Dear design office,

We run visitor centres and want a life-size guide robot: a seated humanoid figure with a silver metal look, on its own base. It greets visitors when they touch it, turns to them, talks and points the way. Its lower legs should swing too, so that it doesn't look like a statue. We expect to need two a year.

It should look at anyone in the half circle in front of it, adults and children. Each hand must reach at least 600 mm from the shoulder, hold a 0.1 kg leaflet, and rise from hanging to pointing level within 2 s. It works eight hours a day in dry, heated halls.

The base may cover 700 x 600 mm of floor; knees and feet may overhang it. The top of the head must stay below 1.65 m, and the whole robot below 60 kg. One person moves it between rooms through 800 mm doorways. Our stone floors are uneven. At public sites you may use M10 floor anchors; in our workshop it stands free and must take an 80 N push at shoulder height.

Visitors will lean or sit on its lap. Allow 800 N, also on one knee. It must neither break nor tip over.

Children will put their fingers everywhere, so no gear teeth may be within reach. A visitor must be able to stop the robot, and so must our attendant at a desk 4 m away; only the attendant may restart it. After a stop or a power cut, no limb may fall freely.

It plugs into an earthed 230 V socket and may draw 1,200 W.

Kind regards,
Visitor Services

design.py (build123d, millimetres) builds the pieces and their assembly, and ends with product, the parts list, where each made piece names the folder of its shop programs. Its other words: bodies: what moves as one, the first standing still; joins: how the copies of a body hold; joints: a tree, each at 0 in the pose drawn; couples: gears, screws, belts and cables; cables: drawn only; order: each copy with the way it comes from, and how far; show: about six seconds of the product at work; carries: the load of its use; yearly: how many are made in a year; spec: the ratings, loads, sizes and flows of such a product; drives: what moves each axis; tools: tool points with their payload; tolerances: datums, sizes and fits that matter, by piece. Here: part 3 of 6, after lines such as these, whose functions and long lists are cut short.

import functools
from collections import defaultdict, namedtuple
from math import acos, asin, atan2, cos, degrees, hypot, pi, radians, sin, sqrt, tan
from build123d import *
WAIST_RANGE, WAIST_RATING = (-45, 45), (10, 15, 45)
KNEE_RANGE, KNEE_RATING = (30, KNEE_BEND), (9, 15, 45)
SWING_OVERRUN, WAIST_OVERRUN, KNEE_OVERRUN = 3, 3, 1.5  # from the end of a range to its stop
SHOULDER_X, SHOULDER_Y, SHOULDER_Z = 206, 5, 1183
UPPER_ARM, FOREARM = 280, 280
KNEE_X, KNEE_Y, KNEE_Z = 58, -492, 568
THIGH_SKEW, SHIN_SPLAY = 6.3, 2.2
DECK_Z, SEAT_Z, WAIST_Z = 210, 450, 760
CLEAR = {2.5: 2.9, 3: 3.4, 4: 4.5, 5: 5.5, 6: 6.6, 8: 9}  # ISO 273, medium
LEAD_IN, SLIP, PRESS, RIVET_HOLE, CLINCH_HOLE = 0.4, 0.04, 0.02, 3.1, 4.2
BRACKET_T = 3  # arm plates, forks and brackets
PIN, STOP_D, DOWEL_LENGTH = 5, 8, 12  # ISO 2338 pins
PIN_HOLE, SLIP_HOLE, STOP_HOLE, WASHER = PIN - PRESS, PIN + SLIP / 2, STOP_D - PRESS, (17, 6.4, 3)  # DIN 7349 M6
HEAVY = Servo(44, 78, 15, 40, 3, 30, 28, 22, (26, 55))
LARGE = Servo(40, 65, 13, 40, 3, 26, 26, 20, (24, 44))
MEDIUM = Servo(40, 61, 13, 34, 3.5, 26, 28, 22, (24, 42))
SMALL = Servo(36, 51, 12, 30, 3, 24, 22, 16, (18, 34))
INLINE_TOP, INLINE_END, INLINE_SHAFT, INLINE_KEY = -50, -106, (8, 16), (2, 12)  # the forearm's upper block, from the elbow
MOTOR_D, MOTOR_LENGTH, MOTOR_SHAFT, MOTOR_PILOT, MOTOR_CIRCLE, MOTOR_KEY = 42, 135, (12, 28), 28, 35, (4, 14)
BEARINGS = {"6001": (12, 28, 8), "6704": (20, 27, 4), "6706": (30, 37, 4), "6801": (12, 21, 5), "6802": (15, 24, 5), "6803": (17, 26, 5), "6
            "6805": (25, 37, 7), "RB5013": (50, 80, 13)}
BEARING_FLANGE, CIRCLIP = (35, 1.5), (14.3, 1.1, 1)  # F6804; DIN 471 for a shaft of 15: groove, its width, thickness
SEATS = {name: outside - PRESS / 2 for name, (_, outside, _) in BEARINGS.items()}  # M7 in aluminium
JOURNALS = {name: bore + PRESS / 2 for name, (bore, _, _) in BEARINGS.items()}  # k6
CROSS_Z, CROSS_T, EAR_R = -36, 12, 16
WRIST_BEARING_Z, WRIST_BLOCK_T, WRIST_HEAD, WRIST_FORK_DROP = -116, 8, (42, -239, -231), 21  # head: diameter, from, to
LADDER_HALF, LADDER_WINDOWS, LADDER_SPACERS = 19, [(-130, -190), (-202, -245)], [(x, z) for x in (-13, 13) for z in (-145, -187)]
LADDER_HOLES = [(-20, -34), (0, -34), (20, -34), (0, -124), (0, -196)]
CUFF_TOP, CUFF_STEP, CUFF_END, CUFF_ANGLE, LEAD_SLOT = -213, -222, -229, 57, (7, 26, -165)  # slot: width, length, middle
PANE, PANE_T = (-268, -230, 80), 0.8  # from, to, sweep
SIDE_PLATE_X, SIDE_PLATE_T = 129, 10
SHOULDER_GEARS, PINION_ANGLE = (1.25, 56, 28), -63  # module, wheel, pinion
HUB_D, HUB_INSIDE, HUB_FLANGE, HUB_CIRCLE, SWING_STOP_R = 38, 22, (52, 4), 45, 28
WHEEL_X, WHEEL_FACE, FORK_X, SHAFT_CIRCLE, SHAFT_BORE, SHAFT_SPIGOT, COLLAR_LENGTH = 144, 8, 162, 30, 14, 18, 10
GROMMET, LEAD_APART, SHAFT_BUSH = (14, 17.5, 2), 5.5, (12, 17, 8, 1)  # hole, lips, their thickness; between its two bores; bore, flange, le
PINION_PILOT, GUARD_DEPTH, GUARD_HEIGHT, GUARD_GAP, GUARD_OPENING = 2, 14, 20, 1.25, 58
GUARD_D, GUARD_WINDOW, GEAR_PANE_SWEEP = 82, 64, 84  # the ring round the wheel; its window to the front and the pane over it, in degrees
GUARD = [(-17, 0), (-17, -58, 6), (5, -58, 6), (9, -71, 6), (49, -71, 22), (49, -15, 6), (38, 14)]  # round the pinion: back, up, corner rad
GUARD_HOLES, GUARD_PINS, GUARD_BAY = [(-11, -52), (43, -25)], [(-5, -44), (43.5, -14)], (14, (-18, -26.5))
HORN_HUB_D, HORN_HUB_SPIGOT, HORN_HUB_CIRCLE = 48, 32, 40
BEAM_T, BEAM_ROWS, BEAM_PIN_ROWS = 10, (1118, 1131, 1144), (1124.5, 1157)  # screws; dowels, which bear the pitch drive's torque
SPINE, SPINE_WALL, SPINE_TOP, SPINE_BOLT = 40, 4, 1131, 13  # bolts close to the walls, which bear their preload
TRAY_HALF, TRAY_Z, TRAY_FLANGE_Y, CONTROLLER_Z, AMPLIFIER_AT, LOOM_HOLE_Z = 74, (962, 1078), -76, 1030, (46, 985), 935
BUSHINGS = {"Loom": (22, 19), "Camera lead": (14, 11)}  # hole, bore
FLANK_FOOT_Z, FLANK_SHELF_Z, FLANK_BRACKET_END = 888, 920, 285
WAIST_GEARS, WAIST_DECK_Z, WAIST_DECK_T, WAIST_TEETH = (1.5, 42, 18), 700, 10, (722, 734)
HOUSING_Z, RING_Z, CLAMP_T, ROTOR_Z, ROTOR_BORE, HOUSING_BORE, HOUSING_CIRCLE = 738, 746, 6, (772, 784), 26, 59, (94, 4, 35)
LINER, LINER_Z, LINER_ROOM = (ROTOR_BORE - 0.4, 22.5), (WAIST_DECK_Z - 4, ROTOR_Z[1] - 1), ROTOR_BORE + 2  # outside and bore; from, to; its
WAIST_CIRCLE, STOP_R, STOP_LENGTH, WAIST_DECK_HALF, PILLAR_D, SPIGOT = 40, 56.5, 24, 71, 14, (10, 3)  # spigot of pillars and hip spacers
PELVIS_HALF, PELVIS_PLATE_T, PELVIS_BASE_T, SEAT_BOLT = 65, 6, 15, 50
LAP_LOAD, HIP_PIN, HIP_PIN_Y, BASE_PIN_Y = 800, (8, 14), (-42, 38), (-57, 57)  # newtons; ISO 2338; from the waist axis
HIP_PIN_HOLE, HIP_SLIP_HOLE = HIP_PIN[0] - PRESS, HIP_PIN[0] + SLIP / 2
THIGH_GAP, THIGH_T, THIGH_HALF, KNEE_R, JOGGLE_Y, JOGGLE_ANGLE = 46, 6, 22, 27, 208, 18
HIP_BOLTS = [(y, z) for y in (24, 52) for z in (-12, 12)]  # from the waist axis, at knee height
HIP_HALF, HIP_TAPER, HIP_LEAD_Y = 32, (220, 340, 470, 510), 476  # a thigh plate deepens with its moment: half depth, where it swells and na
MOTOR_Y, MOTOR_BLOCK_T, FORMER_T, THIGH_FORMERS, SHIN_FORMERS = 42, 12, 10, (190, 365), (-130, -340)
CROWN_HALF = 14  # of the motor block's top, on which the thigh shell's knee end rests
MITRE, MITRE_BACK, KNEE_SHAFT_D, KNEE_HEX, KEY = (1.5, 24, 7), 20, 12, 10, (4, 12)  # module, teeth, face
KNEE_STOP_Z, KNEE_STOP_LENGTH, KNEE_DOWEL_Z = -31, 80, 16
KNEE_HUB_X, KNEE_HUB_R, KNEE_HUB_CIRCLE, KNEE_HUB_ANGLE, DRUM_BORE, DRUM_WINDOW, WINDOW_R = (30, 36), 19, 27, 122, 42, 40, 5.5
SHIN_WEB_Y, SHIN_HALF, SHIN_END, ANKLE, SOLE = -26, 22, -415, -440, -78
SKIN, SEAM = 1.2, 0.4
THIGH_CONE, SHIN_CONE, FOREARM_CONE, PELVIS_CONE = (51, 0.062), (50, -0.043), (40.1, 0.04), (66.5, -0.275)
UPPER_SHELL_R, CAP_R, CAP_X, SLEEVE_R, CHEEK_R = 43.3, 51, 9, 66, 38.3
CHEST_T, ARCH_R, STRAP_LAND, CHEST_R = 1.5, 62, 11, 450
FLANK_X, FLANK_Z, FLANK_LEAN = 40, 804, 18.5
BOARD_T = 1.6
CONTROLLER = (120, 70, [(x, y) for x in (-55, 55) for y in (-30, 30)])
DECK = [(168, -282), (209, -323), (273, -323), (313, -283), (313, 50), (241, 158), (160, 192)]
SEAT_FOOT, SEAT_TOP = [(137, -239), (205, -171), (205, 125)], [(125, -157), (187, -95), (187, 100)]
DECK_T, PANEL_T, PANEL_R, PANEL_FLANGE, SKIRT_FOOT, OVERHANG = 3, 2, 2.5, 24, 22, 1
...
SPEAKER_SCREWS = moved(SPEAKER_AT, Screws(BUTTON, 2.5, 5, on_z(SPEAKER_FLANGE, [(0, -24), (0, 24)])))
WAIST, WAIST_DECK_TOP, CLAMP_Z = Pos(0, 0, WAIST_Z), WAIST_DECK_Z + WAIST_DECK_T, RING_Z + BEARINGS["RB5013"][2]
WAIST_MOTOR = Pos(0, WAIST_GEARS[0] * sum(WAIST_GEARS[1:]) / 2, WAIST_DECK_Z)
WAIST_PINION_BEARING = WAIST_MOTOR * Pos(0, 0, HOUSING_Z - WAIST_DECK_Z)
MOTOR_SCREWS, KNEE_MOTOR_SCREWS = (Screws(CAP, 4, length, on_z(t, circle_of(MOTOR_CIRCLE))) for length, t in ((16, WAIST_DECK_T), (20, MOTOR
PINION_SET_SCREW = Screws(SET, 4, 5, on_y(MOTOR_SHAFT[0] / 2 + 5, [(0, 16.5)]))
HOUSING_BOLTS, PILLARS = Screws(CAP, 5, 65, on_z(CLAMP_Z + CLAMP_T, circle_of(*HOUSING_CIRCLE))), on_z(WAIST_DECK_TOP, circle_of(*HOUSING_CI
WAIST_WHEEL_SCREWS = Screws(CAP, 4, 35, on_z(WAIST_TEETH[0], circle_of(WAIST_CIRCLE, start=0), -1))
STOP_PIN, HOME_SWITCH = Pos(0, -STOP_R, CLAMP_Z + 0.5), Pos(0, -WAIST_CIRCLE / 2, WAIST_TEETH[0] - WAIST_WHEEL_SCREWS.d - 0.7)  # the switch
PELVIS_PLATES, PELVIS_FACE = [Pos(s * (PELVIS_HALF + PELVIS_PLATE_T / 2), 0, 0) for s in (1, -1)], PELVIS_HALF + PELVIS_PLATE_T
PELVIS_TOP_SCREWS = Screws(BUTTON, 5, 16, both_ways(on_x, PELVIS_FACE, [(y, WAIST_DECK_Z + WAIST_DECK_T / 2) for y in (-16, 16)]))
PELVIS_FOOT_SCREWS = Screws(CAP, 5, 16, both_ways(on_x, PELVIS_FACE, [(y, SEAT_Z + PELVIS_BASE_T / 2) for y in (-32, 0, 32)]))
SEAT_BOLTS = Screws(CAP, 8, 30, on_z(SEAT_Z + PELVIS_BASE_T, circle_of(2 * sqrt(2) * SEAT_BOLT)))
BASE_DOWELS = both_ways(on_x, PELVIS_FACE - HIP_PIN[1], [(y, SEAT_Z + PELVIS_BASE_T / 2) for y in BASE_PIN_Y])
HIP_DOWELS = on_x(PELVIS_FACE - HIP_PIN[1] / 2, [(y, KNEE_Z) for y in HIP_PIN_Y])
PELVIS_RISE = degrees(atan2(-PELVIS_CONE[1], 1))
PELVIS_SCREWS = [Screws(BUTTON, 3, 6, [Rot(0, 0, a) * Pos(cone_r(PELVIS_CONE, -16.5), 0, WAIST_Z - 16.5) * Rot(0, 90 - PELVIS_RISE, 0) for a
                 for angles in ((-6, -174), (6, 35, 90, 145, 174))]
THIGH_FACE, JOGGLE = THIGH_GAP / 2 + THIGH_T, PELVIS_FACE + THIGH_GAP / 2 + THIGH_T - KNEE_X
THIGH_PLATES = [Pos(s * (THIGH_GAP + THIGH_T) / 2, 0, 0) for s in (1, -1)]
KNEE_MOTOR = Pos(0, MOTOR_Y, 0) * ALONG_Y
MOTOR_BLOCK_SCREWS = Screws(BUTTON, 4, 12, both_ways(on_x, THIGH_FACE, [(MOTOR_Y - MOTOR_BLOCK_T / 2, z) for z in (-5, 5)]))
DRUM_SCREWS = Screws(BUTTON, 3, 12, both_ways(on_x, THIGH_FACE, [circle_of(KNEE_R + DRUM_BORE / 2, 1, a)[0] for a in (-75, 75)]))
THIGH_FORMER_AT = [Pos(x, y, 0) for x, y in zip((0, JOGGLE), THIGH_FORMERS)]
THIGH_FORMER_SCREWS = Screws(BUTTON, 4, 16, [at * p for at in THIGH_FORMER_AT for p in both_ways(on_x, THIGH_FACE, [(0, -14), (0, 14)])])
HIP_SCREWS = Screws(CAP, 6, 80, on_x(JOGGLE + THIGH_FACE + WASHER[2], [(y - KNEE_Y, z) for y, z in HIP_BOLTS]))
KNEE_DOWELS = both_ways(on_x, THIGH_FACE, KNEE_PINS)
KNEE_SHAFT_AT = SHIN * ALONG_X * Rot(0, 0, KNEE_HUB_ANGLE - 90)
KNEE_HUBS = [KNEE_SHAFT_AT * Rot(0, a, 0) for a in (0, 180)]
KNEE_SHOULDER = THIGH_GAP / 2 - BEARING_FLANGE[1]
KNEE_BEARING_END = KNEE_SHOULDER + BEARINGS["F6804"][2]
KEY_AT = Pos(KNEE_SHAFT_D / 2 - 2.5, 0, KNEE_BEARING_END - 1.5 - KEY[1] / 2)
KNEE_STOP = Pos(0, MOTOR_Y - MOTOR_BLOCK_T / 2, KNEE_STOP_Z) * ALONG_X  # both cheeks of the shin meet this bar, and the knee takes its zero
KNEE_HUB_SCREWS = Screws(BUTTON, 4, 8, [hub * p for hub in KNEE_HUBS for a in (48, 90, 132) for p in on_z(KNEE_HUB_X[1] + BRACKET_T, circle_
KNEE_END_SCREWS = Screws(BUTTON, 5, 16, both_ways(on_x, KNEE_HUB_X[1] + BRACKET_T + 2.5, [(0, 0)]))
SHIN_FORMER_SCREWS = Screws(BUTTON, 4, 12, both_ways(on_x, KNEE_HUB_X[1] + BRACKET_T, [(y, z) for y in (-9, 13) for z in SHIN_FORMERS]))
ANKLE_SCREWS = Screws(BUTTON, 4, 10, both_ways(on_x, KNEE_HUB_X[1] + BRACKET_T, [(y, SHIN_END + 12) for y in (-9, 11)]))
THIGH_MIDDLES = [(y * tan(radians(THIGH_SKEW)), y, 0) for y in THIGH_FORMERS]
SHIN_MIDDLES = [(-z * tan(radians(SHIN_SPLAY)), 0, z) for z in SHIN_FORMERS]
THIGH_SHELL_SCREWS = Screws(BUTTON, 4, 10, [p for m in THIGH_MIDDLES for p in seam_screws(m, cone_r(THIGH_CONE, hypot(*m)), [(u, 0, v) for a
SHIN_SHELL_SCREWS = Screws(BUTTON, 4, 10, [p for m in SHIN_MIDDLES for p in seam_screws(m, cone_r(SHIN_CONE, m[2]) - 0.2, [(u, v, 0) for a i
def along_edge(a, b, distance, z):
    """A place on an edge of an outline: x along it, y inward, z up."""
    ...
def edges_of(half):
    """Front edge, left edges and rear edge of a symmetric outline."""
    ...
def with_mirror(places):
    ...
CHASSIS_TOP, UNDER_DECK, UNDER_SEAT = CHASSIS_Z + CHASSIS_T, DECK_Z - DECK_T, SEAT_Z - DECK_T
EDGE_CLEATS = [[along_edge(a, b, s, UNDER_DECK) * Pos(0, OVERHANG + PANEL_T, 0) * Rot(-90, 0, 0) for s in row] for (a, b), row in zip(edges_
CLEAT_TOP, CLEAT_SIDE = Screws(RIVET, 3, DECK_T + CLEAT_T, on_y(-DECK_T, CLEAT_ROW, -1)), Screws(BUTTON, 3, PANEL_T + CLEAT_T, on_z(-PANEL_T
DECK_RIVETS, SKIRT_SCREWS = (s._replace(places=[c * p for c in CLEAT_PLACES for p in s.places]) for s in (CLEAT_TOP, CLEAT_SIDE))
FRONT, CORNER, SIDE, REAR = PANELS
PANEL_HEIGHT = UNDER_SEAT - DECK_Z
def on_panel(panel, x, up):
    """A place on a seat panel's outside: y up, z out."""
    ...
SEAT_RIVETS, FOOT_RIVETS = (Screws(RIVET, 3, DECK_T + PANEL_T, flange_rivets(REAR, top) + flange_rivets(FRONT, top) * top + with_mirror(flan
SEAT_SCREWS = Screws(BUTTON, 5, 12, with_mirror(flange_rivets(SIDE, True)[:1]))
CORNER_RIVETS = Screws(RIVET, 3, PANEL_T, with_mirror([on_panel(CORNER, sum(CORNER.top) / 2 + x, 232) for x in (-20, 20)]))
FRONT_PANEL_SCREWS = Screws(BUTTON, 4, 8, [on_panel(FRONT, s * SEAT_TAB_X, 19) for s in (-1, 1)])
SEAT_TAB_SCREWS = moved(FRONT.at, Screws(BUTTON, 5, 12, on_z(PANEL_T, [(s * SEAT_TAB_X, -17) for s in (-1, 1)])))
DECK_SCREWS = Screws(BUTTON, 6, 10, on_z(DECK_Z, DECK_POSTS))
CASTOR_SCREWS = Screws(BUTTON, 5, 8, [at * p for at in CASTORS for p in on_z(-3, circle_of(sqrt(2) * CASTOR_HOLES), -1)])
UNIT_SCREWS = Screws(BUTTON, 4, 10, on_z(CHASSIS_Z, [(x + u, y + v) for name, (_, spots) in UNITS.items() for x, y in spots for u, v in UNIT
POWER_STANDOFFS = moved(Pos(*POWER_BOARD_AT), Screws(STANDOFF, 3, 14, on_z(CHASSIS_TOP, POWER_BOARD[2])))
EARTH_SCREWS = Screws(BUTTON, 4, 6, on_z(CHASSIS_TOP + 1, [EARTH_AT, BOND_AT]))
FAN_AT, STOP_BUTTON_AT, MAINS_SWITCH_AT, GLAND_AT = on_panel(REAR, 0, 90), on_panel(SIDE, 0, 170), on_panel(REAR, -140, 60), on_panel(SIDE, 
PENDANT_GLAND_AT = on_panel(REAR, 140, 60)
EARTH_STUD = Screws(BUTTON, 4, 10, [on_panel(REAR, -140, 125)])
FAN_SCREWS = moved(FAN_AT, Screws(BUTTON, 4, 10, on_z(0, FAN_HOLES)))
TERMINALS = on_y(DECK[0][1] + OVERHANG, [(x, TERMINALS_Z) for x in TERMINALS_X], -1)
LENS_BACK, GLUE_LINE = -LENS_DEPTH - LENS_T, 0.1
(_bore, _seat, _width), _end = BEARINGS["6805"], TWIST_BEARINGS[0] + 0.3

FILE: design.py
def make_cross_plate():
    with BuildPart() as plate:
        Box(2 * horn_top(MEDIUM), SMALL.flange, CROSS_T)
        tap(EAR_SCREWS, LADDER_TOP_SCREWS, at=Pos(0, 0, CROSS_Z))
    return plate.part


def make_forearm_plate():
    """One side of the ladder, from the elbow's cross plate to the cuff."""
    top = horn_top(MEDIUM)
    with BuildPart() as plate:
        with BuildSketch(Plane.XZ):
            add(rounded(both_halves([(LADDER_HALF, CUFF_STEP + 0.2, 1), (LADDER_HALF, -62, 20), (top, -44, 10), (top, CROSS_Z + CROSS_T / 2, 1)])))
            add(oblong(-SMALL.cover / 2 - 0.3, SMALL.cover / 2 + 0.3, INLINE_END + 2.7, INLINE_TOP - 2.7, 2), mode=Mode.SUBTRACT)
            add([oblong(-7.5, 7.5, end, start, 1.5) for start, end in LADDER_WINDOWS], mode=Mode.SUBTRACT)
            add([disc(BRACKET_T + 0.2, p) for p in LADDER_HOLES], mode=Mode.SUBTRACT)
        extrude(amount=BRACKET_T / 2, both=True)
        clear(LADDER_TOP_SCREWS, INLINE_SCREWS, WRIST_BLOCK_SCREWS, WRIST_SPACER_SCREWS, LADDER_END_SCREWS, at=LADDERS[0])
        tap(*FOREARM_STANDOFFS, at=LADDERS[0])
    return plate.part


def make_wrist_block():
    """Holds the spindle's upper bearing, which takes a pull on the hand."""
    with BuildPart() as block:
        with BuildSketch():
            RectangleRounded(2 * LADDER_HALF, SMALL.flange, 1)
            Circle(BEARINGS["6802"][1] / 2 - 1.5, mode=Mode.SUBTRACT)
        extrude(amount=-WRIST_BLOCK_T)
        bore_seat(SEATS["6802"], BEARINGS["6802"][2])
        tap(WRIST_BLOCK_SCREWS, FOREARM_CLIP[1], at=WRIST_BEARING)
    return block.part


def make_cuff():
    """Ends the ladder and holds the spindle's lower bearing; its four arms carry the open end of the shell."""
    with BuildPart() as cuff:
        with BuildSketch():
            add([oblong(0, 40, -3.5, 3.5).rotate(Axis.Z, a) for a in CUFF_ARMS])
            RectangleRounded(2 * LADDER_HALF, SMALL.flange, 1)
            fillet([v for v in vertices() if abs(abs(v.Y) - SMALL.flange / 2) < 0.01 and abs(v.X) < LADDER_HALF - 2], 2.1)
            Circle(round(cone_r(FOREARM_CONE, CUFF_END) - SKIN, 1), mode=Mode.INTERSECT)
        extrude(amount=CUFF_STEP - CUFF_END)
        with BuildSketch():
            RectangleRounded(2 * LADDER_HALF, SMALL.flange, 1)
        extrude(amount=CUFF_TOP - CUFF_END)
        drill(BEARINGS["6803"][1] - 3, 0, [Location()], above=CUFF_TOP - CUFF_END)
        bore_seat(SEATS["6803"], BEARINGS["6803"][2], Rot(180, 0, 0))
        tap(CUFF_SCREWS, LADDER_END_SCREWS, at=CUFF_AT)
    return cuff.part


_upper, _lower, _groove = WRIST_BEARING_Z - BEARINGS["6802"][2], CUFF_END + BEARINGS["6803"][2] + 1, WRIST_BEARING_Z + CIRCLIP[1]
SPINDLE_TOP, SPINDLE_SOCKET, SPINDLE_BORE, INLINE_KEYWAY = INLINE_END - 1.5, INLINE_END - 20, 13, (2, 5)  # DIN 6885 for a shaft of 8; the bore passes a servo's plug
WRIST_SPINDLE = stepped(WRIST_HEAD, (19.5, WRIST_HEAD[2], CUFF_END), (JOURNALS["6803"], CUFF_END, _lower), (16.1, _lower, _upper), (JOURNALS["6802"], _upper, WRIST_BEARING_Z),
                        (BEARINGS["6802"][0] - SLIP, _groove, SPINDLE_TOP), bores=[(SPINDLE_BORE, WRIST_HEAD[1], SPINDLE_SOCKET - 1.5), (INLINE_SHAFT[0], SPINDLE_SOCKET, SPINDLE_TOP)])


def make_wrist_spindle():
    """Runs down the ladder in two bearings; the wrist's lead enters by its slot."""
    with BuildPart() as spindle:
        turn(WRIST_SPINDLE)
        add(through(disc(20) - disc(CIRCLIP[0]), Plane.XY, WRIST_BEARING_Z, WRIST_BEARING_Z + CIRCLIP[1]), mode=Mode.SUBTRACT)
        add(through(oblong(-30, 30, -SMALL.flange / 2, SMALL.flange / 2), Plane.XY), mode=Mode.INTERSECT)
        add(Pos(0, 0, LEAD_SLOT[2]) * through(key_outline(*LEAD_SLOT[:2]), Plane.YZ, 0, 20), mode=Mode.SUBTRACT)
        keyway(*INLINE_KEYWAY)
        tap(SPINDLE_SCREWS)
    return spindle.part


def make_wrist_plate():
    """Joins the spindle's head to the wrist servo."""
    half = SMALL.width / 2 + 0.5
    with BuildPart() as plate:
        with BuildSketch(Plane.XZ):
            add(oblong(-half, half, 13 - FOREARM, WRIST_HEAD[2], 2))
        extrude(amount=BRACKET_T / 2, both=True)
        servo_window(SMALL, LADDERS[0].inverse() * WRIST_SERVO)
        clear(SPINDLE_SCREWS, WRIST_CASE_SCREWS, at=LADDERS[0])
    return plate.part


PANE_CONE = (FOREARM_CONE[0] - SKIN - 0.05, FOREARM_CONE[1])


def make_wrist_pane():
    """Clear; closes the shell's slot against fingers where the wrist turns behind it."""
    start, end, sweep = PANE
    with BuildPart() as pane:
        add(rolled_shell(PANE_CONE, start, end, -90 - sweep / 2, sweep, t=PANE_T))
    return pane.part


def make_wrist_fork():
    half, foot = horn_top(SMALL) + PANEL_T, -WRIST_FORK_DROP - PANEL_T
    with BuildPart() as fork:
        add(through(strip([(-half, 20), (-half, foot), (half, foot), (half, 20)], PANEL_T, PANEL_T), Plane.YZ))
        add(through(rounded([(-11.5, -30), (11.5, -30), (11.5, 11.5, 11.4), (-11.5, 11.5, 11.4)]), Plane.XZ), mode=Mode.INTERSECT)
        add(through(disc(8), Plane.XZ), mode=Mode.SUBTRACT)
        clear(WRIST_HORN_SCREWS, HAND_SCREWS, at=WRIST)
    return fork.part


# ======== Shoulder
def make_side_plate(side):
    """The seats of hub and pinion are bored in one set-up, and fix the gears' distance. It closes the guard from behind."""
    top, back, r, local = STRAP_Z - 2 * CHEST_T - SHOULDER_Z, GUARD[4][0], GUARD_D / 2, SIDE_PLATE_AT.inverse()
    room = oblong(-LARGE.cover / 2 - 0.5, LARGE.cover / 2 + 0.5, LARGE.head - LARGE.length + 0.5, 0, 3.2)
    with BuildPart() as plate:
        with BuildSketch(Plane.YZ):
            add(rounded([(-r, -72, 3), (back, -72, 8), (back, 9, 30), (17, r, 20), (STRAP_LAND / 2, top), (-STRAP_LAND / 2, top), (-17, r, 20), (-r, 17, 40)]))
        extrude(amount=SIDE_PLATE_T / 2, both=True)
        bore_seat(HUB_D, SIDE_PLATE_T, local * GUARD_AT)
        bore_seat(SEATS["6706"], BEARINGS["6706"][2], local * PINION_SEAT)
        drill(BEARINGS["6706"][1] - 2, SIDE_PLATE_T, [local * PINION_SEAT])
        add(local * PITCH_SERVO * through(room, Plane.XY, 0, LARGE.flange / 2 + LARGE.proud + 0.3), mode=Mode.SUBTRACT)
        clear(PITCH_CASE_SCREWS, BEAM_END_SCREWS, at=SIDE_PLATE_AT)
        tap(STRAP_SCREWS, at=SIDE_PLATE_AT)
        tap(HUB_SCREWS, GUARD_SCREWS, at=SIDE_PLATE_AT, beyond=SIDE_PLATE_T)
        drill(PIN_HOLE, SIDE_PLATE_T, [local * p for p in SWING_STOPS + GUARD_DOWELS], above=SIDE_PLATE_T)
        drill(SLIP_HOLE, 0, [local * p for p in BEAM_DOWELS], above=2 * SIDE_PLATE_T)
        if side < 0:
            mirror(about=Plane.YZ, mode=Mode.REPLACE)
    return plate.part


def make_gear_guard(side):
    """Goes all round wheel and pinion, with a lip over their teeth, and holds the pinion's outer bearing."""
    pinion = GUARD_AT.inverse() * PINION_SEAT
    with BuildPart() as guard:
        with BuildSketch():
            add(rounded(GUARD))
            Circle(GUARD_D / 2)
            fillet([v for v in vertices() if abs(v.X - GUARD[0][0]) < 0.01 and abs(hypot(v.X, v.Y) - GUARD_D / 2) < 0.01], 6)
            Circle(GUARD_OPENING / 2, mode=Mode.SUBTRACT)
        extrude(amount=GUARD_HEIGHT)
        for teeth, place in zip(SHOULDER_GEARS[1:], (Location(), pinion)):
            drill(tip_d(SHOULDER_GEARS[0], teeth) + 2 * GUARD_GAP, 0, [place], above=GUARD_DEPTH)
        with BuildSketch():
            add(rounded([(0, 0), *(circle_of(2 * GUARD_D, 1, 180 + s * GUARD_WINDOW / 2)[0] for s in (-1, 1))]))
            add(disc(GUARD_BAY[0], GUARD_BAY[1]))  # room for the head of a servo's screw
        extrude(amount=GUARD_DEPTH, mode=Mode.SUBTRACT)
        bore_seat(SEATS["6801"], BEARINGS["6801"][2], pinion * Pos(0, 0, GUARD_DEPTH) * Rot(180, 0, 0))
        drill(BEARINGS["6801"][1] - 3, 0, [pinion], above=GUARD_HEIGHT)
        clear(GUARD_SCREWS, at=GUARD_AT)
        drill(6, 0, [GUARD_AT.inverse() * p for p in GUARD_SCREWS.places], above=GUARD_HEIGHT)
        drill(SLIP_HOLE, GUARD_HEIGHT, on_z(GUARD_HEIGHT, GUARD_PINS))
        if side < 0:
            mirror(about=Plane.YZ, mode=Mode.REPLACE)
    return guard.part


GEAR_PANE_CONE = (GUARD_D / 2 + GLUE_LINE + PANE_T, 0)


def make_gear_pane():
    """Clear; closes the guard's window, so that the teeth are seen but not reached."""
    with BuildPart() as pane:
        add(rolled_shell(GEAR_PANE_CONE, 0.2, GUARD_HEIGHT, 180 - GEAR_PANE_SWEEP / 2, GEAR_PANE_SWEEP, t=PANE_T))
    return pane.part


(_bore, _, _width), _seat = BEARINGS["6804"], SEATS["6804"]
SHOULDER_HUB = stepped((HUB_D, -HUB_INSIDE, -HUB_FLANGE[1]), (HUB_FLANGE[0], -HUB_FLANGE[1], 0), (HUB_D - SLIP, 0, SIDE_PLATE_T),
                       bores=[(_seat, -HUB_INSIDE, _width - HUB_INSIDE), (28.5, _width - HUB_INSIDE, SIDE_PLATE_T - _width), (_seat, SIDE_PLATE_T - _width, SIDE_PLATE_T)])
SHAFT_START, SHAFT_FACE = -HUB_INSIDE - COLLAR_LENGTH, WHEEL_X - SIDE_PLATE_X
SHOULDER_SHAFT = stepped((JOURNALS["6804"], SHAFT_START, SIDE_PLATE_T), (_bore + 3.5, SIDE_PLATE_T, SIDE_PLATE_T + 1), (SHAFT_CIRCLE + 10, SIDE_PLATE_T + 1, SHAFT_FACE),
                         (SHAFT_SPIGOT - SLIP, SHAFT_FACE, SHAFT_FACE + 4), bores=[(SHAFT_BORE, SHAFT_START, SHAFT_FACE + 4)])
SHAFT_COLLAR = stepped((32, 0, COLLAR_LENGTH - 1), (_bore + 3.5, COLLAR_LENGTH - 1, COLLAR_LENGTH), bores=[(JOURNALS["6804"] + SLIP, 0, COLLAR_LENGTH)])
BACKLASH = 0.12


def tip_d(module, teeth):
    return module * (teeth + 2)


SHOULDER_WHEEL = stepped((tip_d(*SHOULDER_GEARS[:2]), 0, WHEEL_FACE), (SHAFT_CIRCLE + 10, WHEEL_FACE, FORK_X - WHEEL_X), bores=[(SHAFT_SPIGOT, 0, FORK_X - WHEEL_X)])
_stub = PINION_HUB + GUARD_DEPTH
SHOULDER_PINION = stepped((JOURNALS["6706"], -PINION_PILOT, PINION_HUB), (31.6, PINION_HUB, PINION_TEETH[0]), (tip_d(*SHOULDER_GEARS[::2]), *PINION_TEETH),
                          (14.5, PINION_TEETH[1], _stub), (JOURNALS["6801"], _stub, _stub + BEARINGS["6801"][2] + 0.5))
PINION_RECESS = LARGE.horn + PRESS
HORN_HUB = stepped((HORN_HUB_SPIGOT, 0, BRACKET_T), (HORN_HUB_D, BRACKET_T, 2 * BRACKET_T), bores=[(10, 0, BRACKET_T), (HEAVY.horn, BRACKET_T, 2 * BRACKET_T)])


def cut_teeth(module, teeth, start, end):
    add(through(disc(tip_d(module, teeth) + 4) - gear_outline(module, teeth, BACKLASH), Plane.XY, start, end), mode=Mode.SUBTRACT)


def make_shoulder_hub():
    with BuildPart() as hub:
        turn(SHOULDER_HUB)
        clear(HUB_SCREWS, at=HUB_AT)
    return hub.part


def make_shoulder_shaft():
    with BuildPart() as shaft:
        turn(SHOULDER_SHAFT)
        drill(FORK_SCREWS.d, FORK_SCREWS.length, [SHAFT_AT.inverse() * p for p in FORK_SCREWS.places])
    return shaft.part


def make_shaft_collar():
    with BuildPart() as collar:
        turn(SHAFT_COLLAR)
        tap(COLLAR_SET_SCREWS, at=COLLAR_AT)
    return collar.part


def make_shoulder_wheel():
    with BuildPart() as wheel:
        turn(SHOULDER_WHEEL)
        cut_teeth(*SHOULDER_GEARS[:2], 0, WHEEL_FACE)
        clear(FORK_SCREWS, at=WHEEL_AT)
        drill(PIN_HOLE, 0, [WHEEL_AT.inverse() * WHEEL_PIN], above=2 * WHEEL_FACE)
    return wheel.part


def make_shoulder_pinion():
    """Runs in a bearing on each side of its teeth; its recess centres the servo, which gives it torque alone."""
    with BuildPart() as pinion:
        turn(SHOULDER_PINION)
        cut_teeth(*SHOULDER_GEARS[::2], *PINION_TEETH)
        drill(PINION_RECESS, PINION_PILOT, [Location()])
        clear(PINION_SCREWS, at=PINION_AT)
        drill(5, 0, [PINION_AT.inverse() * p for p in PINION_SCREWS.places], above=4)
    return pinion.part


def make_shoulder_fork():
    half, base, r = horn_top(HEAVY) + BRACKET_T, FORK_X - SHOULDER_X, HORN_HUB_D / 2
    with BuildPart() as fork:
        add(through(strip([(40, half), (base, half), (base, -half), (40, -half)], BRACKET_T, BRACKET_T), Plane.XY))
        add(through(rounded([(base, -r), (r, -r, r - 0.1), (r, r, r - 0.1), (base, r)]), Plane.XZ), mode=Mode.INTERSECT)
        add(through(disc(HORN_HUB_SPIGOT + 0.2), Plane.XZ), mode=Mode.SUBTRACT)
        add(through(disc(GROMMET[0]), Plane.YZ, base, base + BRACKET_T), mode=Mode.SUBTRACT)
        clear(FORK_SCREWS, at=FORK_AT)
        tap(HORN_HUB_SCREWS)
    return fork.part


def make_horn_hub():
    with BuildPart() as hub:
        turn(HORN_HUB)
        clear(HORN_HUB_SCREWS, ROLL_HORN_SCREWS, at=HORN_HUBS[0])
    return hub.part


# ======== Frame of the trunk
def make_spine():
    with BuildPart() as spine:
        with BuildSketch():
            Rectangle(SPINE, SPINE)
            Rectangle(SPINE - 2 * SPINE_WALL, SPINE - 2 * SPINE_WALL, mode=Mode.SUBTRACT)
        extrude(amount=SPINE_TOP - ROTOR_Z[1])
        clear(SPINE_FOOT_BOLTS, FLANK_BOLTS, NECK_BOLTS, BEAM_BOLTS, at=SPINE_AT)
        tap(TRAY_SCREWS, BACK_STANDOFFS, SPINE_LUG_SCREW, at=SPINE_AT)
        for name, place in SPINE_HOLES.items():
            drill(BUSHINGS[name][0], SPINE_WALL + 1, [SPINE_AT.inverse() * place])
    return spine.part


def make_angle(leg, t, length, sets, at=Location(), tapped=()):
    """A length of equal angle along x, with its legs to +y and +z."""
    with BuildPart() as angle:
        with BuildSketch(Plane.YZ):
            Polygon((0, 0), (leg, 0), (leg, t), (t, t), (t, leg), (0, leg), align=None)
        extrude(amount=length / 2, both=True)
        clear(*sets, at=at)
        for s in tapped:
            tap(s, at=at)
    return angle.part


def make_spine_angle():
    return make_angle(*SPINE_ANGLE, SPINE, [SPINE_FOOT_BOLTS, SPINE_FOOT_SCREWS], SPINE_ANGLES[0])


def make_shoulder_beam():
    """Origin at the height of the spine's top. Its ends are milled square, and two dowels in each locate a side plate."""
    low, high = BEAM_ROWS[0] - 7 - SPINE_TOP, BEAM_PIN_ROWS[-1] + 7 - SPINE_TOP
    with BuildPart() as beam:
        with BuildSketch(Plane.XZ):
            add(rounded(both_halves([(24, -41, 4), (60, low, 20), (SIDE_PLATE_X, low), (SIDE_PLATE_X, high), (90, high, 10), (44, 1, 8), (9, 1, 6), (9, 34, 6)])))
        extrude(amount=BEAM_T / 2, both=True)
        clear(BEAM_BOLTS, at=BEAM_AT)
        tap(BEAM_END_SCREWS._replace(places=with_mirror(BEAM_END_SCREWS.places)), at=BEAM_AT)
        tap(COLLAR_STANDOFFS, at=BEAM_AT, beyond=BEAM_T)
        drill(PIN_HOLE, 1, [BEAM_AT.inverse() * p for p in with_mirror(BEAM_DOWELS)], above=DOWEL_LENGTH)
    return beam.part


def make_board_tray():
    """Carries controller and amplifier; its two arms reach forward to the chest."""
    front, screw_z = TRAY_FLANGE_Y - SPINE_FRONT, CHEST_SIDE_SCREWS.places[0].position.Z
    with BuildPart() as tray:
        with BuildSketch(Plane.XZ):
            add(oblong(2 * BRACKET_T - TRAY_HALF, TRAY_HALF - 2 * BRACKET_T, *TRAY_Z, 4))
            add([oblong(s * 36 - 12, s * 36 + 12, CONTROLLER_Z - 20, CONTROLLER_Z + 20, 8) for s in (-1, 1)], mode=Mode.SUBTRACT)
        extrude(amount=BRACKET_T)
        arms = through(strip([(TRAY_HALF, front), (TRAY_HALF, 0), (-TRAY_HALF, 0), (-TRAY_HALF, front)], BRACKET_T, BRACKET_T), Plane.XY, screw_z - 11, screw_z + 11)
        add(arms - through(oblong(2 * BRACKET_T - TRAY_HALF, TRAY_HALF - 2 * BRACKET_T, -10, 10), Plane.XY, 0, 2000))
        clear(TRAY_SCREWS, AMPLIFIER_SCREWS, at=TRAY_AT)
        tap(CHEST_SIDE_SCREWS, at=TRAY_AT)
        drill(CLINCH_HOLE, CONTROLLER_POSTS, [TRAY_AT.inverse() * CONTROLLER_AT * Pos(*p) for p in CONTROLLER[2]])
    return tray.part


def make_chest_bracket():
    half = TRAY_HALF + BRACKET_T + 0.1
    with BuildPart() as bracket:
        add(through(strip([(half, -33), (half, 0), (-half, 0), (-half, -33)], BRACKET_T, BRACKET_T), Plane.XZ, 0, 14))
        clear(HEART_SCREWS, CHEST_SIDE_SCREWS, at=CHEST_BRACKET_AT)
    return bracket.part


def make_flank_bracket():
    """Reaches from the spine to a flank, and carries its speaker."""
    under = lambda v: tuple((FLANK_AT * Pos(0, v, -SKIN / 2)).position)[::2]
    shelf = (under(0)[0] + (FLANK_SHELF_Z - under(0)[1]) * tan(radians(FLANK_LEAN)), FLANK_SHELF_Z)
    face = SPINE / 2 + BRACKET_T
    with BuildPart() as bracket:
        add(through(strip([(face, FLANK_FOOT_Z), (face, FLANK_SHELF_Z), shelf, under(FLANK_BRACKET_END)], BRACKET_T, BRACKET_T), Plane.XZ, -22, 22))
        drill(34, 4, [FLANK_BRACKET_AT.inverse() * SPEAKER_AT])
        clear(FLANK_BOLTS, at=FLANK_BRACKET_AT)
        tap(FLANK_SCREWS, SPEAKER_SCREWS, at=FLANK_BRACKET_AT)
    return bracket.part


# ======== Waist and pelvis frame
_bore, _seat, _width = BEARINGS["RB5013"]
_rim = lambda z: round(cone_r(PELVIS_CONE, z - WAIST_Z) - SKIN / cos(radians(PELVIS_RISE)) - 0.05, 2)
WAIST_HOUSING = [(HOUSING_BORE / 2, HOUSING_Z), (_rim(HOUSING_Z + 1), HOUSING_Z), (_rim(HOUSING_Z + 1), HOUSING_Z + 1), (_rim(RING_Z + 2), RING_Z + 2), (54, RING_Z + 2), (54, CLAMP_Z - 0.2),
                 (_seat / 2 + 0.5, CLAMP_Z - 0.2), (_seat / 2, CLAMP_Z - 0.7), (_seat / 2, RING_Z), (_seat / 2 - 4, RING_Z), (_seat / 2 - 4, RING_Z - 1), (HOUSING_BORE / 2, RING_Z - 1)]
WAIST_ROTOR = stepped((30 - SLIP, RING_Z - 4, RING_Z + 0.2), (JOURNALS["RB5013"], RING_Z + 0.2, CLAMP_Z), (_bore + 7, CLAMP_Z, ROTOR_Z[0]), (2 * (SLEEVE_R - SKIN) - 0.1, *ROTOR_Z), bores=[(ROTOR_BORE, RING_Z - 4, ROTOR_Z[1])])
WAIST_WHEEL = stepped((tip_d(*WAIST_GEARS[:2]), *WAIST_TEETH), (_bore + 7, WAIST_TEETH[1], RING_Z), bores=[(30, WAIST_TEETH[0], RING_Z)])
WAIST_HOUSING, WAIST_ROTOR, WAIST_WHEEL = ([(r, round(z - RING_Z, 2)) for r, z in section] for section in (WAIST_HOUSING, WAIST_ROTOR, WAIST_WHEEL))
RING_AT, WAIST_PINION_TEETH = Pos(0, 0, RING_Z), (WAIST_TEETH[0] - WAIST_DECK_Z - 1, WAIST_TEETH[1] - WAIST_DECK_Z + 1)
WAIST_PINION_END = HOUSING_Z - WAIST_DECK_Z + BEARINGS["6704"][2]
WAIST_PINION_BLANK = stepped((22, 12, WAIST_PINION_TEETH[0]), (tip_d(*WAIST_GEARS[::2]), *WAIST_PINION_TEETH), (BEARINGS["6704"][0] - SLIP / 2, WAIST_PINION_TEETH[1], WAIST_PINION_END),
                             bores=[(MOTOR_SHAFT[0], 12, WAIST_PINION_END)])
MOTOR_KEYWAY = (4, 7.8)  # DIN 6885 for a shaft of 12


def spacer(length, screw):
    """A tube with a spigot at each end."""
    d, reach = SPIGOT[0] - SLIP, SPIGOT[1] - 0.3
    return stepped((d, -reach, 0), (PILLAR_D, 0, length), (d, length, length + reach), bores=[(CLEAR[screw], -reach, length + reach)])

WAIST_PILLAR = spacer(HOUSING_Z - WAIST_DECK_TOP, HOUSING_BOLTS.d)


def make_waist_housing():
    """Holds the crossed-roller ring and, from below, the bearing that takes the pinion's side load off the gearhead."""
    (_, outside, width), support = BEARINGS["6704"], RING_AT.inverse() * WAIST_PINION_BEARING * Rot(180, 0, 0)
    with BuildPart() as housing:
        turn(WAIST_HOUSING)
        bore_seat(SEATS["6704"], width, support)
        drill(outside - 2, width + 1, [support])
        clear(HOUSING_BOLTS, at=RING_AT)
        for place in on_z(HOUSING_Z - RING_Z, circle_of(*HOUSING_CIRCLE), -1):
            bore_seat(*SPIGOT, place)
        tap(*PELVIS_SCREWS, at=RING_AT)
    return housing.part


def make_clamp_ring():
    """The rotor's stop pin runs in the gap in its rim, and meets a round seat at each end."""
    ends, room = [-90 + a + s * WAIST_OVERRUN for s, a in zip((-1, 1), WAIST_RANGE)], STOP_D + 1
    with BuildPart() as ring:
        with BuildSketch():
            Circle(STOP_R + 7)
            add(rounded([(0, 0), *(circle_of(4 * STOP_R, 1, a)[0] for a in ends)]) - disc(2 * STOP_R - room), mode=Mode.SUBTRACT)
            add([disc(room, circle_of(2 * STOP_R, 1, a)[0]) for a in ends], mode=Mode.SUBTRACT)
            Circle(BEARINGS["RB5013"][1] / 2 - 4, mode=Mode.SUBTRACT)
        extrude(amount=CLAMP_T)
        clear(HOUSING_BOLTS, at=Pos(0, 0, CLAMP_Z))
    return ring.part


def make_waist_rotor():
    with BuildPart() as rotor:
        turn(WAIST_ROTOR)
        tap(WAIST_WHEEL_SCREWS, SPINE_FOOT_SCREWS, SLEEVE_SCREWS, at=RING_AT)
        drill(11, 0, [(TORSO * RING_AT).inverse() * p for p in HOUSING_BOLTS.places], above=30)  # for the key
        drill(STOP_HOLE, 0, [RING_AT.inverse() * STOP_PIN], above=30)
    return rotor.part


def make_waist_liner():
    """Keeps the loom off the metal where it twists."""
    (outside, bore), (start, end) = LINER, (z - RING_Z for z in LINER_Z)
    with BuildPart() as liner:
        turn([(outside / 2, start), (outside / 2, end), (bore / 2, end, 1), (bore / 2, start, 1)])
    return liner.part


def make_waist_wheel():
    with BuildPart() as wheel:
        turn(WAIST_WHEEL)
        cut_teeth(*WAIST_GEARS[:2], *(z - RING_Z for z in WAIST_TEETH))
        clear(WAIST_WHEEL_SCREWS, at=RING_AT)
    return wheel.part


def keyway(width, to):
    add(through(oblong(0, to, -width / 2, width / 2), Plane.XY), mode=Mode.SUBTRACT)


def make_waist_pinion():
    """Origin on the gearmotor's face."""
    with BuildPart() as pinion:
        turn(WAIST_PINION_BLANK)
        cut_teeth(*WAIST_GEARS[::2], *WAIST_PINION_TEETH)
        keyway(*MOTOR_KEYWAY)
        tap(PINION_SET_SCREW)
    return pinion.part


def make_waist_deck():
    """Carries the gearmotor, and closes the pelvis under the gears against fingers."""
    at = Pos(0, 0, WAIST_DECK_Z)
    with BuildPart() as deck:
        with BuildSketch():
            add(rounded(both_halves([(34, -WAIST_DECK_HALF, 50), (PELVIS_HALF, -38), (PELVIS_HALF, 38), (34, WAIST_DECK_HALF, 50)])))
            Circle(LINER_ROOM / 2, mode=Mode.SUBTRACT)
        extrude(amount=WAIST_DECK_T)
        bore_seat(MOTOR_PILOT, WAIST_DECK_T, at.inverse() * WAIST_MOTOR * Pos(0, 0, WAIST_DECK_T))
        for place in PILLARS:
            bore_seat(*SPIGOT, at.inverse() * place)
        clear(moved(WAIST_MOTOR, MOTOR_SCREWS), at=at)
        tap(PELVIS_TOP_SCREWS, at=at)
        tap(HOUSING_BOLTS, at=at, beyond=WAIST_DECK_T)
        drill(CLEAR[5], 30, [at.inverse() * HOME_SWITCH])
    return deck.part


def make_pelvis_plate():
    with BuildPart() as plate:
        with BuildSketch(Plane.YZ):
            add(rounded([(-PELVIS_HALF - 3, SEAT_Z, 2), (PELVIS_HALF + 3, SEAT_Z, 2), (64, 600, 20), (27, 680, 30), (27, WAIST_DECK_TOP, 3), (-27, WAIST_DECK_TOP, 3), (-27, 680, 30), (-56, 600, 40)]))
            add([oblong(-32, 32, 480, 528, 16), oblong(-28, 6, 552, 596, 14), oblong(-14, 18, 616, 662, 14)], mode=Mode.SUBTRACT)
        extrude(amount=PELVIS_PLATE_T / 2, both=True)
        clear(PELVIS_TOP_SCREWS, PELVIS_FOOT_SCREWS, moved(KNEE, HIP_SCREWS), at=PELVIS_PLATES[0])
        for d, dowels in ((HIP_PIN_HOLE, HIP_DOWELS), (HIP_SLIP_HOLE, BASE_DOWELS)):
            drill(d, 0, [PELVIS_PLATES[0].inverse() * p for p in dowels], above=HIP_PIN[1])
    return plate.part


def make_pelvis_base():
    with BuildPart() as base:
        with BuildSketch():
            RectangleRounded(2 * PELVIS_HALF, 2 * PELVIS_HALF, 3)
            Circle(LOOM_HOLE / 2, mode=Mode.SUBTRACT)
        extrude(amount=PELVIS_BASE_T)
        clear(SEAT_BOLTS, at=Pos(0, 0, SEAT_Z))
        tap(PELVIS_FOOT_SCREWS, at=Pos(0, 0, SEAT_Z))
        drill(HIP_PIN_HOLE, 0.5, [Pos(0, 0, -SEAT_Z) * p for p in BASE_DOWELS], above=HIP_PIN[1])
    return base.part


# ======== Leg
def make_thigh_plate():
    """Round at the knee, and joggled outward to the hip; origin on the knee axis."""
    end, run, x = HIP_BOLTS[-1][0] - KNEE_Y + 11, JOGGLE / tan(radians(JOGGLE_ANGLE)), THIGH_T / 2
    edge = [(0, THIGH_HALF, 4), *((y, half, 0) for y, half in zip(HIP_TAPER, (THIGH_HALF, HIP_HALF, HIP_HALF, THIGH_HALF))), (end, THIGH_HALF, 4)]
    with BuildPart() as plate:
        with BuildSketch(Plane.YZ):
            Circle(KNEE_R)
            add(rounded(edge + [(y, -z, r) for y, z, r in edge[::-1]]))
            Circle(SEATS["F6804"] / 2, mode=Mode.SUBTRACT)
            add([oblong(62, 160, -9, 9, 8), oblong(385, 430, -9, 9, 8), disc(18, (HIP_LEAD_Y, 0))], mode=Mode.SUBTRACT)
        extrude(amount=60, both=True)
        add(through(strip([(x, -40), (x, JOGGLE_Y), (x + JOGGLE, JOGGLE_Y + run), (x + JOGGLE, end + 10)], THIGH_T, 1.5 * THIGH_T), Plane.XY), mode=Mode.INTERSECT)
        clear(DRUM_SCREWS, MOTOR_BLOCK_SCREWS, THIGH_FORMER_SCREWS, at=THIGH_PLATES[0])
        drill(SLIP_HOLE, THIGH_T, [THIGH_PLATES[0].inverse() * p for p in KNEE_DOWELS])
        drill(HIP_SLIP_HOLE, 0, [(KNEE * THIGH_PLATES[1]).inverse() * p for p in HIP_DOWELS], above=HIP_PIN[1])
        drill(SPIGOT[0] + 0.2, 2 * THIGH_T, [THIGH_PLATES[0].inverse() * p for p in HIP_SCREWS.places])
    return plate.part


def make_motor_block():
    """Origin on the gearmotor's face. Its bearing takes the pinion's side load, four dowels set it on the knee's axis, and its foot holds the stop bar.
    Its crown bears the shell under a visitor on the knee; each flank of it follows the skewed shell of one leg."""
    local, front = KNEE_MOTOR.inverse(), MOTOR_Y - MOTOR_BLOCK_T
    middle, r = front * tan(radians(THIGH_SKEW)), round(cone_r(THIGH_CONE, front - 2) - SKIN, 1)
    with BuildPart() as block:
        with BuildSketch():
            add(rounded(both_halves([(THIGH_GAP / 2, KNEE_STOP_Z - STOP_D, 1), (THIGH_GAP / 2, THIGH_HALF), (CROWN_HALF, r)])))
            for s in (-1, 1):
                add(disc(2 * r, (s * middle, 0)), mode=Mode.INTERSECT)
            Circle(BEARINGS["6001"][1] / 2 - 2, mode=Mode.SUBTRACT)
        extrude(amount=MOTOR_BLOCK_T)
        drill(MOTOR_PILOT + 0.4, 0, [Location()], above=2.2)
        bore_seat(SEATS["6001"], BEARINGS["6001"][2], Pos(0, 0, MOTOR_BLOCK_T))
        clear(KNEE_MOTOR_SCREWS)
        drill(4, MOTOR_BLOCK_SCREWS.length + 2, [local * p for p in MOTOR_BLOCK_SCREWS.places])
        drill(PIN_HOLE, DOWEL_LENGTH + 1, [local * p for p in KNEE_DOWELS])
        drill(STOP_HOLE, THIGH_GAP, [local * KNEE_STOP], above=THIGH_GAP)
    return block.part


def make_thigh_former(k):
    at, gap = THIGH_FORMER_AT[k], THIGH_GAP / 2
    middle, r = THIGH_MIDDLES[k][0] - at.position.X, cone_r(THIGH_CONE, hypot(*THIGH_MIDDLES[k]) - FORMER_T / 2 - 2) - SKIN - 0.05
    right, edge = max(middle + 18, gap + 4), (THIGH_HALF, HIP_HALF)[k]
    half = [(gap, edge + 0.3), (right, edge + 0.3), (middle + 18, r + 1), (middle - 18, r + 1), (-gap, edge)]
    with BuildPart() as former:
        with BuildSketch(Plane.XZ):
            add(rounded(half + [(u, -v) for u, v in half[::-1]]))
            add(disc(2 * r, (middle, 0)), mode=Mode.INTERSECT)
            add([disc(18), *(disc(16, (0.4 * middle, s * (r - 28))) for s in (-1, 1))], mode=Mode.SUBTRACT)
        extrude(amount=FORMER_T / 2, both=True)
        tap(THIGH_FORMER_SCREWS, THIGH_SHELL_SCREWS, at=at)
    return former.part


KNEE_DRUM = stepped((2 * KNEE_R, -THIGH_GAP / 2, THIGH_GAP / 2), bores=[(DRUM_BORE, -THIGH_GAP / 2, THIGH_GAP / 2)])
MITRE_TOE = round((MITRE[0] * MITRE[1] / 2 + 1.25 * MITRE[0] / sqrt(2)) * (1 - sqrt(2) * MITRE[2] / (MITRE[0] * MITRE[1])), 2)  # from the apex to a gear's small face
# The end screw clamps hub and mitre wheel against the shaft's shoulder.
KNEE_COLLAR, _end = 23.5, KNEE_HUB_X[1] - 0.2
KNEE_SHAFT = stepped((KNEE_SHAFT_D - PRESS, -_end, 0.2 - KNEE_BEARING_END), (JOURNALS["F6804"], 0.2 - KNEE_BEARING_END, -KNEE_SHOULDER), (KNEE_COLLAR, -KNEE_SHOULDER, 2 - KNEE_SHOULDER),
                     (18, 2 - KNEE_SHOULDER, MITRE_TOE), (KNEE_SHAFT_D - PRESS, MITRE_TOE, _end))
KNEE_HUB = stepped((KNEE_COLLAR, KNEE_BEARING_END, KNEE_HUB_X[0]), (2 * KNEE_HUB_R, *KNEE_HUB_X), bores=[(KNEE_HEX - 0.2, KNEE_BEARING_END, KNEE_HUB_X[1])], lead_in=0)
KNEE_WASHER = stepped((13.8, 0.2, BRACKET_T), (18, BRACKET_T, BRACKET_T + 2.5), bores=[(CLEAR[5], 0.2, BRACKET_T + 2.5)], lead_in=0)
HIP_SPACER = spacer(THIGH_GAP, HIP_SCREWS.d)
HEX_START = KNEE_BEARING_END - 0.2


def hexagon(across_flats):
    return rounded(circle_of(across_flats / cos(radians(30)), 6, 0))


def make_knee_drum():
    """Covers the mitre gears; its window, toward +x, lets the pinion in."""
    with BuildPart() as drum:
        turn(KNEE_DRUM)
        add(through(oblong(-DRUM_WINDOW / 2, DRUM_WINDOW / 2, -DRUM_WINDOW / 2, DRUM_WINDOW / 2, WINDOW_R), Plane.YZ, 0, 40), mode=Mode.SUBTRACT)
        tap(DRUM_SCREWS, at=ALONG_X)
    return drum.part


def key_outline(width, length):
    return oblong(-width / 2, width / 2, -length / 2, length / 2, width / 2)


def make_knee_shaft():
    with BuildPart() as shaft:
        turn(KNEE_SHAFT)
        for start, end in ((HEX_START, 50), (-50, -HEX_START)):
            add(through(disc(20) - hexagon(KNEE_HEX - 2.5 * SLIP), Plane.XY, start, end), mode=Mode.SUBTRACT)
        add(KEY_AT * through(key_outline(*KEY), Plane.YZ, 0, 10), mode=Mode.SUBTRACT)
        tap(KNEE_END_SCREWS, at=KNEE_SHAFT_AT)
    return shaft.part


def make_knee_hub():
    with BuildPart() as hub:
        turn(KNEE_HUB)
        add(through(hexagon(KNEE_HEX), Plane.XY), mode=Mode.SUBTRACT)
        drill(4, KNEE_HUB_SCREWS.length + 2, [KNEE_HUBS[0].inverse() * p for p in KNEE_HUB_SCREWS.places[:3]])
    return hub.part


def make_shin_channel():
    half, front = KNEE_HUB_X[1] + BRACKET_T, SHIN_WEB_Y - BRACKET_T
    bend = front + 2 * BRACKET_T
    with BuildPart() as channel:
        add(through(strip([(-half, 40), (-half, front), (half, front), (half, 40)], BRACKET_T, BRACKET_T), Plane.XY, SHIN_END, 30))
        side_view = [(front - 1, SHIN_END), (SHIN_HALF, SHIN_END, 4), (SHIN_HALF, SHIN_HALF, 21), (bend + 1, SHIN_HALF, 21), (bend + 1, -14), (front - 1, -14)]
        add(through(rounded(side_view), Plane.YZ), mode=Mode.INTERSECT)
        add(through(disc(14), Plane.YZ), mode=Mode.SUBTRACT)
        add([through(oblong(-18, 18, z - 80, z, 16), Plane.XZ) for z in (-40, -150, -245)], mode=Mode.SUBTRACT)
        drill(STOP_D + 0.2, half, [Rot(90 - KNEE_RANGE[1] - KNEE_OVERRUN, 0, 0) * KNEE_STOP], above=half)  # a seat for the stop bar
        clear(KNEE_HUB_SCREWS, at=SHIN)
        clear(SHIN_FORMER_SCREWS, ANKLE_SCREWS)
    return channel.part


def make_shin_former(k):
    (middle, _, z), half = SHIN_MIDDLES[k], KNEE_HUB_X[1]
    r = cone_r(SHIN_CONE, z + FORMER_T / 2 + 1) - SKIN - 0.1
    with BuildPart() as former:
        with BuildSketch():
            add(rounded([(-half, SHIN_WEB_Y + 4), (half, SHIN_WEB_Y + 4), (half, SHIN_HALF), (middle + 18, r + 1), (middle - 18, r + 1), (-half, SHIN_HALF)]))
            add(disc(2 * r, (middle, 0)), mode=Mode.INTERSECT)
            add(oblong(-20, 20, -11, r - 26, 10), mode=Mode.SUBTRACT)
        extrude(amount=FORMER_T / 2, both=True)
        tap(SHIN_FORMER_SCREWS, SHIN_SHELL_SCREWS, at=Pos(0, 0, z))
    return former.part


# ======== Pedestal
def make_chassis():
    with BuildPart() as chassis:
        with BuildSketch():
            add(rounded([(*p, 6) for p in beside(both_halves(DECK), 8, closed=True)]))
            count, pitch, width, length, y = INLET
            with Locations((0, y)), GridLocations(pitch, 0, count, 1):  # air comes in, fingers don't
                SlotOverall(length, width, rotation=90, mode=Mode.SUBTRACT)
            with Locations(*FRONT_FEET, *REAR_FEET):
                Circle(FOOT_THREAD[0] / 2 + 0.75, mode=Mode.SUBTRACT)
        extrude(amount=CHASSIS_T)
        clear(UNIT_SCREWS, at=Pos(0, 0, CHASSIS_Z))
        tap(CASTOR_SCREWS, POWER_STANDOFFS, EARTH_SCREWS, at=Pos(0, 0, CHASSIS_Z))
    return chassis.part


def make_chassis_rib():
    with BuildPart() as rib:
        with BuildSketch(Plane.YZ):
            add(rounded(RIB))
        extrude(amount=CHASSIS_T / 2, both=True)
    return rib.part


DECK_POST, SEAT_POST = UNDER_DECK - POST_CAP_T - CHASSIS_TOP, UNDER_SEAT - SEAT_PLATE[2] - CHASSIS_TOP
POST_VENT = 4


def make_post(length):
    with BuildPart() as post:
        with BuildSketch():
            RectangleRounded(TUBE, TUBE, 2 * TUBE_WALL)
            RectangleRounded(TUBE - 2 * TUBE_WALL, TUBE - 2 * TUBE_WALL, TUBE_WALL, mode=Mode.SUBTRACT)
        extrude(amount=length)
        drill(POST_VENT, 4, on_x(TUBE / 2, [(0, 25)]))
    return post.part


def make_post_cap():
    with BuildPart() as cap:
        with BuildSketch():
            RectangleRounded(TUBE + 10, TUBE + 10, 4)
            Circle(DECK_SCREWS.d / 2, mode=Mode.SUBTRACT)
        extrude(amount=POST_CAP_T)
    return cap.part


def make_seat_plate():
    with BuildPart() as plate:
        with BuildSketch():
            RectangleRounded(*SEAT_PLATE[:2], 8)
            x, y = SEAT_PLATE_WAIST
            add([oblong(*sorted((s * x, s * SEAT_PLATE[0])), -y, y, 12) for s in (-1, 1)], mode=Mode.SUBTRACT)
            Circle(LOOM_HOLE / 2, mode=Mode.SUBTRACT)
        extrude(amount=-SEAT_PLATE[2])
        tap(SEAT_BOLTS, at=Pos(0, 0, UNDER_SEAT))
    return plate.part


def make_deck():
    with BuildPart() as deck:
        with BuildSketch():
            add(rounded([(*p, 3) for p in both_halves(DECK)]))
            add(rounded([(*p, 15) for p in beside(both_halves(SEAT_FOOT), PANEL_FLANGE + 2, closed=True)]), mode=Mode.SUBTRACT)
        extrude(amount=-DECK_T)
        clear(DECK_RIVETS, FOOT_RIVETS, SEAT_TAB_SCREWS, DECK_SCREWS, at=Pos(0, 0, DECK_Z))
    return deck.part


def make_seat_top():
    with BuildPart() as top:
        with BuildSketch():
            add(rounded([(*p, 3) for p in both_halves(SEAT_TOP)]))
            Circle(SEAL_D / 2 + 0.2, mode=Mode.SUBTRACT)
        extrude(amount=-DECK_T)
        clear(SEAT_RIVETS, SEAT_SCREWS, SEAT_BOLTS, at=Pos(0, 0, SEAT_Z))
    return top.part


def make_skirt(first, last, side=1):
    """The skirt along a run of the deck's edges; origin in the middle of the pedestal, on the floor."""
    outline = beside(both_halves(DECK), OVERHANG, closed=True)
    line = [Vector(*outline[k - 1]) for k in range(first, last + 2)]
    line[0], line[-1] = (end + (before - end).normalized() for end, before in ((line[0], line[1]), (line[-1], line[-2])))
    with BuildPart() as skirt:
        add(through(strip([tuple(p)[:2] for p in line], PANEL_T, PANEL_R), Plane.XY, SKIRT_FOOT, UNDER_DECK))
        clear(CLEAT_SIDE._replace(places=[c * p for row in EDGE_CLEATS[first:last + 1] for c in row for p in CLEAT_SIDE.places]))
        if first == 0:
            drill(8, 4, TERMINALS, above=1)
        width, height, up = NOSE_WINDOW
        for k in NOSE_EDGES:  # open windows, below the chassis
            if first <= k <= last:
                add(along_edge(*edges_of(DECK)[k], CLEATS[k][0], up) * through(oblong(-width / 2 + 3, width / 2 - 3, -height / 2, height / 2, 3), Plane.XZ, -5, 1), mode=Mode.SUBTRACT)
        if side < 0:
            mirror(about=Plane.YZ, mode=Mode.REPLACE)
    return skirt.part


def make_seat_panel(panel, side=1):
    """A leaning wall with a flange at top and foot; origin in the middle of its lower edge."""
    _, (f0, f1), (t0, t1), lean = panel
    high, flange, slope = PANEL_HEIGHT, PANEL_FLANGE, panel.lean / PANEL_HEIGHT
    foot = [(slope * PANEL_T, PANEL_T), (-32, PANEL_T)] if panel is FRONT else [(0, 0), (flange, 0)]
    gaps = [2.4 if panel is REAR else 1.3, 2.4 if panel in (REAR, SIDE) else 1.3]
    long = hypot(high, lean)
    edge = lambda foot, top, gap, way: [(foot + way * 8, -20), (foot + way * 8, 8), *((foot + (top - foot) * v / long + way * gap, v) for v in (8, long - 7)), (top + way * 8, long - 7), (top + way * 8, long + 20)]
    wall = edge(f1, t1, gaps[1], -1) + edge(f0, t0, gaps[0], 1)[::-1]
    mitres = [(x + s * 8, y + 8, x + s * (flange + 2), y + flange + 2, z) for (a, b), y, z in ((panel.top, lean, high), (panel.foot, 0, 0)) for x, s in ((a, 1), (b, -1))]
    with BuildPart() as part:
        add(through(strip([(lean + flange, high), (lean, high), *foot], PANEL_T, PANEL_R), Plane.YZ))
        add(panel.at.inverse() * on_panel(panel, 0, 0) * through(rounded(wall), Plane.XY), mode=Mode.INTERSECT)
        add([through(rounded([(x0, y0), (x1, y1), (2 * x0 - x1, y1), (2 * x0 - x1, y0)]), Plane.XY, z - 3, z + 3) for x0, y0, x1, y1, z in mitres], mode=Mode.SUBTRACT)
        clear(SEAT_RIVETS, SEAT_SCREWS, FOOT_RIVETS, CORNER_RIVETS, FRONT_PANEL_SCREWS, at=panel.at)
        opening = lambda face, place: add(panel.at.inverse() * place * through(face, Plane.XY, -4, 1), mode=Mode.SUBTRACT)
        if panel is FRONT:
            tabs = [rounded([(x - 20, -9), (x, -34, 7), (x + 20, -9)]) for x in (-SEAT_TAB_X, SEAT_TAB_X)]
            add(through(oblong(f0, f1, -40, -9) - tabs, Plane.XY, -1, 3), mode=Mode.SUBTRACT)
            count, pitch, width, length, up = VENTS
            for k in range(count):
                opening(oblong(-width / 2, width / 2, -length / 2, length / 2, width / 2), on_panel(FRONT, (k - (count - 1) / 2) * pitch, up))
            clear(SEAT_TAB_SCREWS, at=panel.at)
        if panel is SIDE and side > 0:
            opening(disc(12.3), GLAND_AT)
        if panel is SIDE and side < 0:
            opening(disc(22.3), STOP_BUTTON_AT)
        if panel is REAR:
            for k in range(-4, 5):
                half = sqrt(38 ** 2 - (8 * k) ** 2) - 2
                opening(oblong(-half, half, 8 * k - 2.5, 8 * k + 2.5, 2.5), FAN_AT)
            opening(oblong(-14.1, 14.1, -23.6, 23.6, 1), MAINS_SWITCH_AT)
            opening(disc(12.3), PENDANT_GLAND_AT)
            clear(FAN_SCREWS, EARTH_STUD, at=panel.at)
        if side < 0:
            mirror(about=Plane.YZ, mode=Mode.REPLACE)
    return part.part


def make_cleat():
    return make_angle(CLEAT, CLEAT_T, CLEAT_LENGTH, [CLEAT_TOP], tapped=[CLEAT_SIDE])


def make_placard_stand():
    width, height, foot, t, slope = PLACARD
    with BuildPart() as stand:
        add(through(strip([circle_of(2 * height, 1, slope)[0], (0, 0), (foot, 0)], t, t), Plane.YZ, -width / 2, width / 2))
    return stand.part


def make_placard():
    width, height, *_ = PLACARD
    with BuildPart() as card:
        with BuildSketch():
            add(oblong(2 - width / 2, width / 2 - 2, 17, height - 2, 1))
        extrude(amount=1)
    return card.part


def make_board(board):
    width, height, holes = board
    with BuildPart() as blank:
        with BuildSketch():
            RectangleRounded(width, height, 2)
            with Locations(*holes):
                Circle(1.6, mode=Mode.SUBTRACT)
        extrude(amount=BOARD_T)
    return blank.part
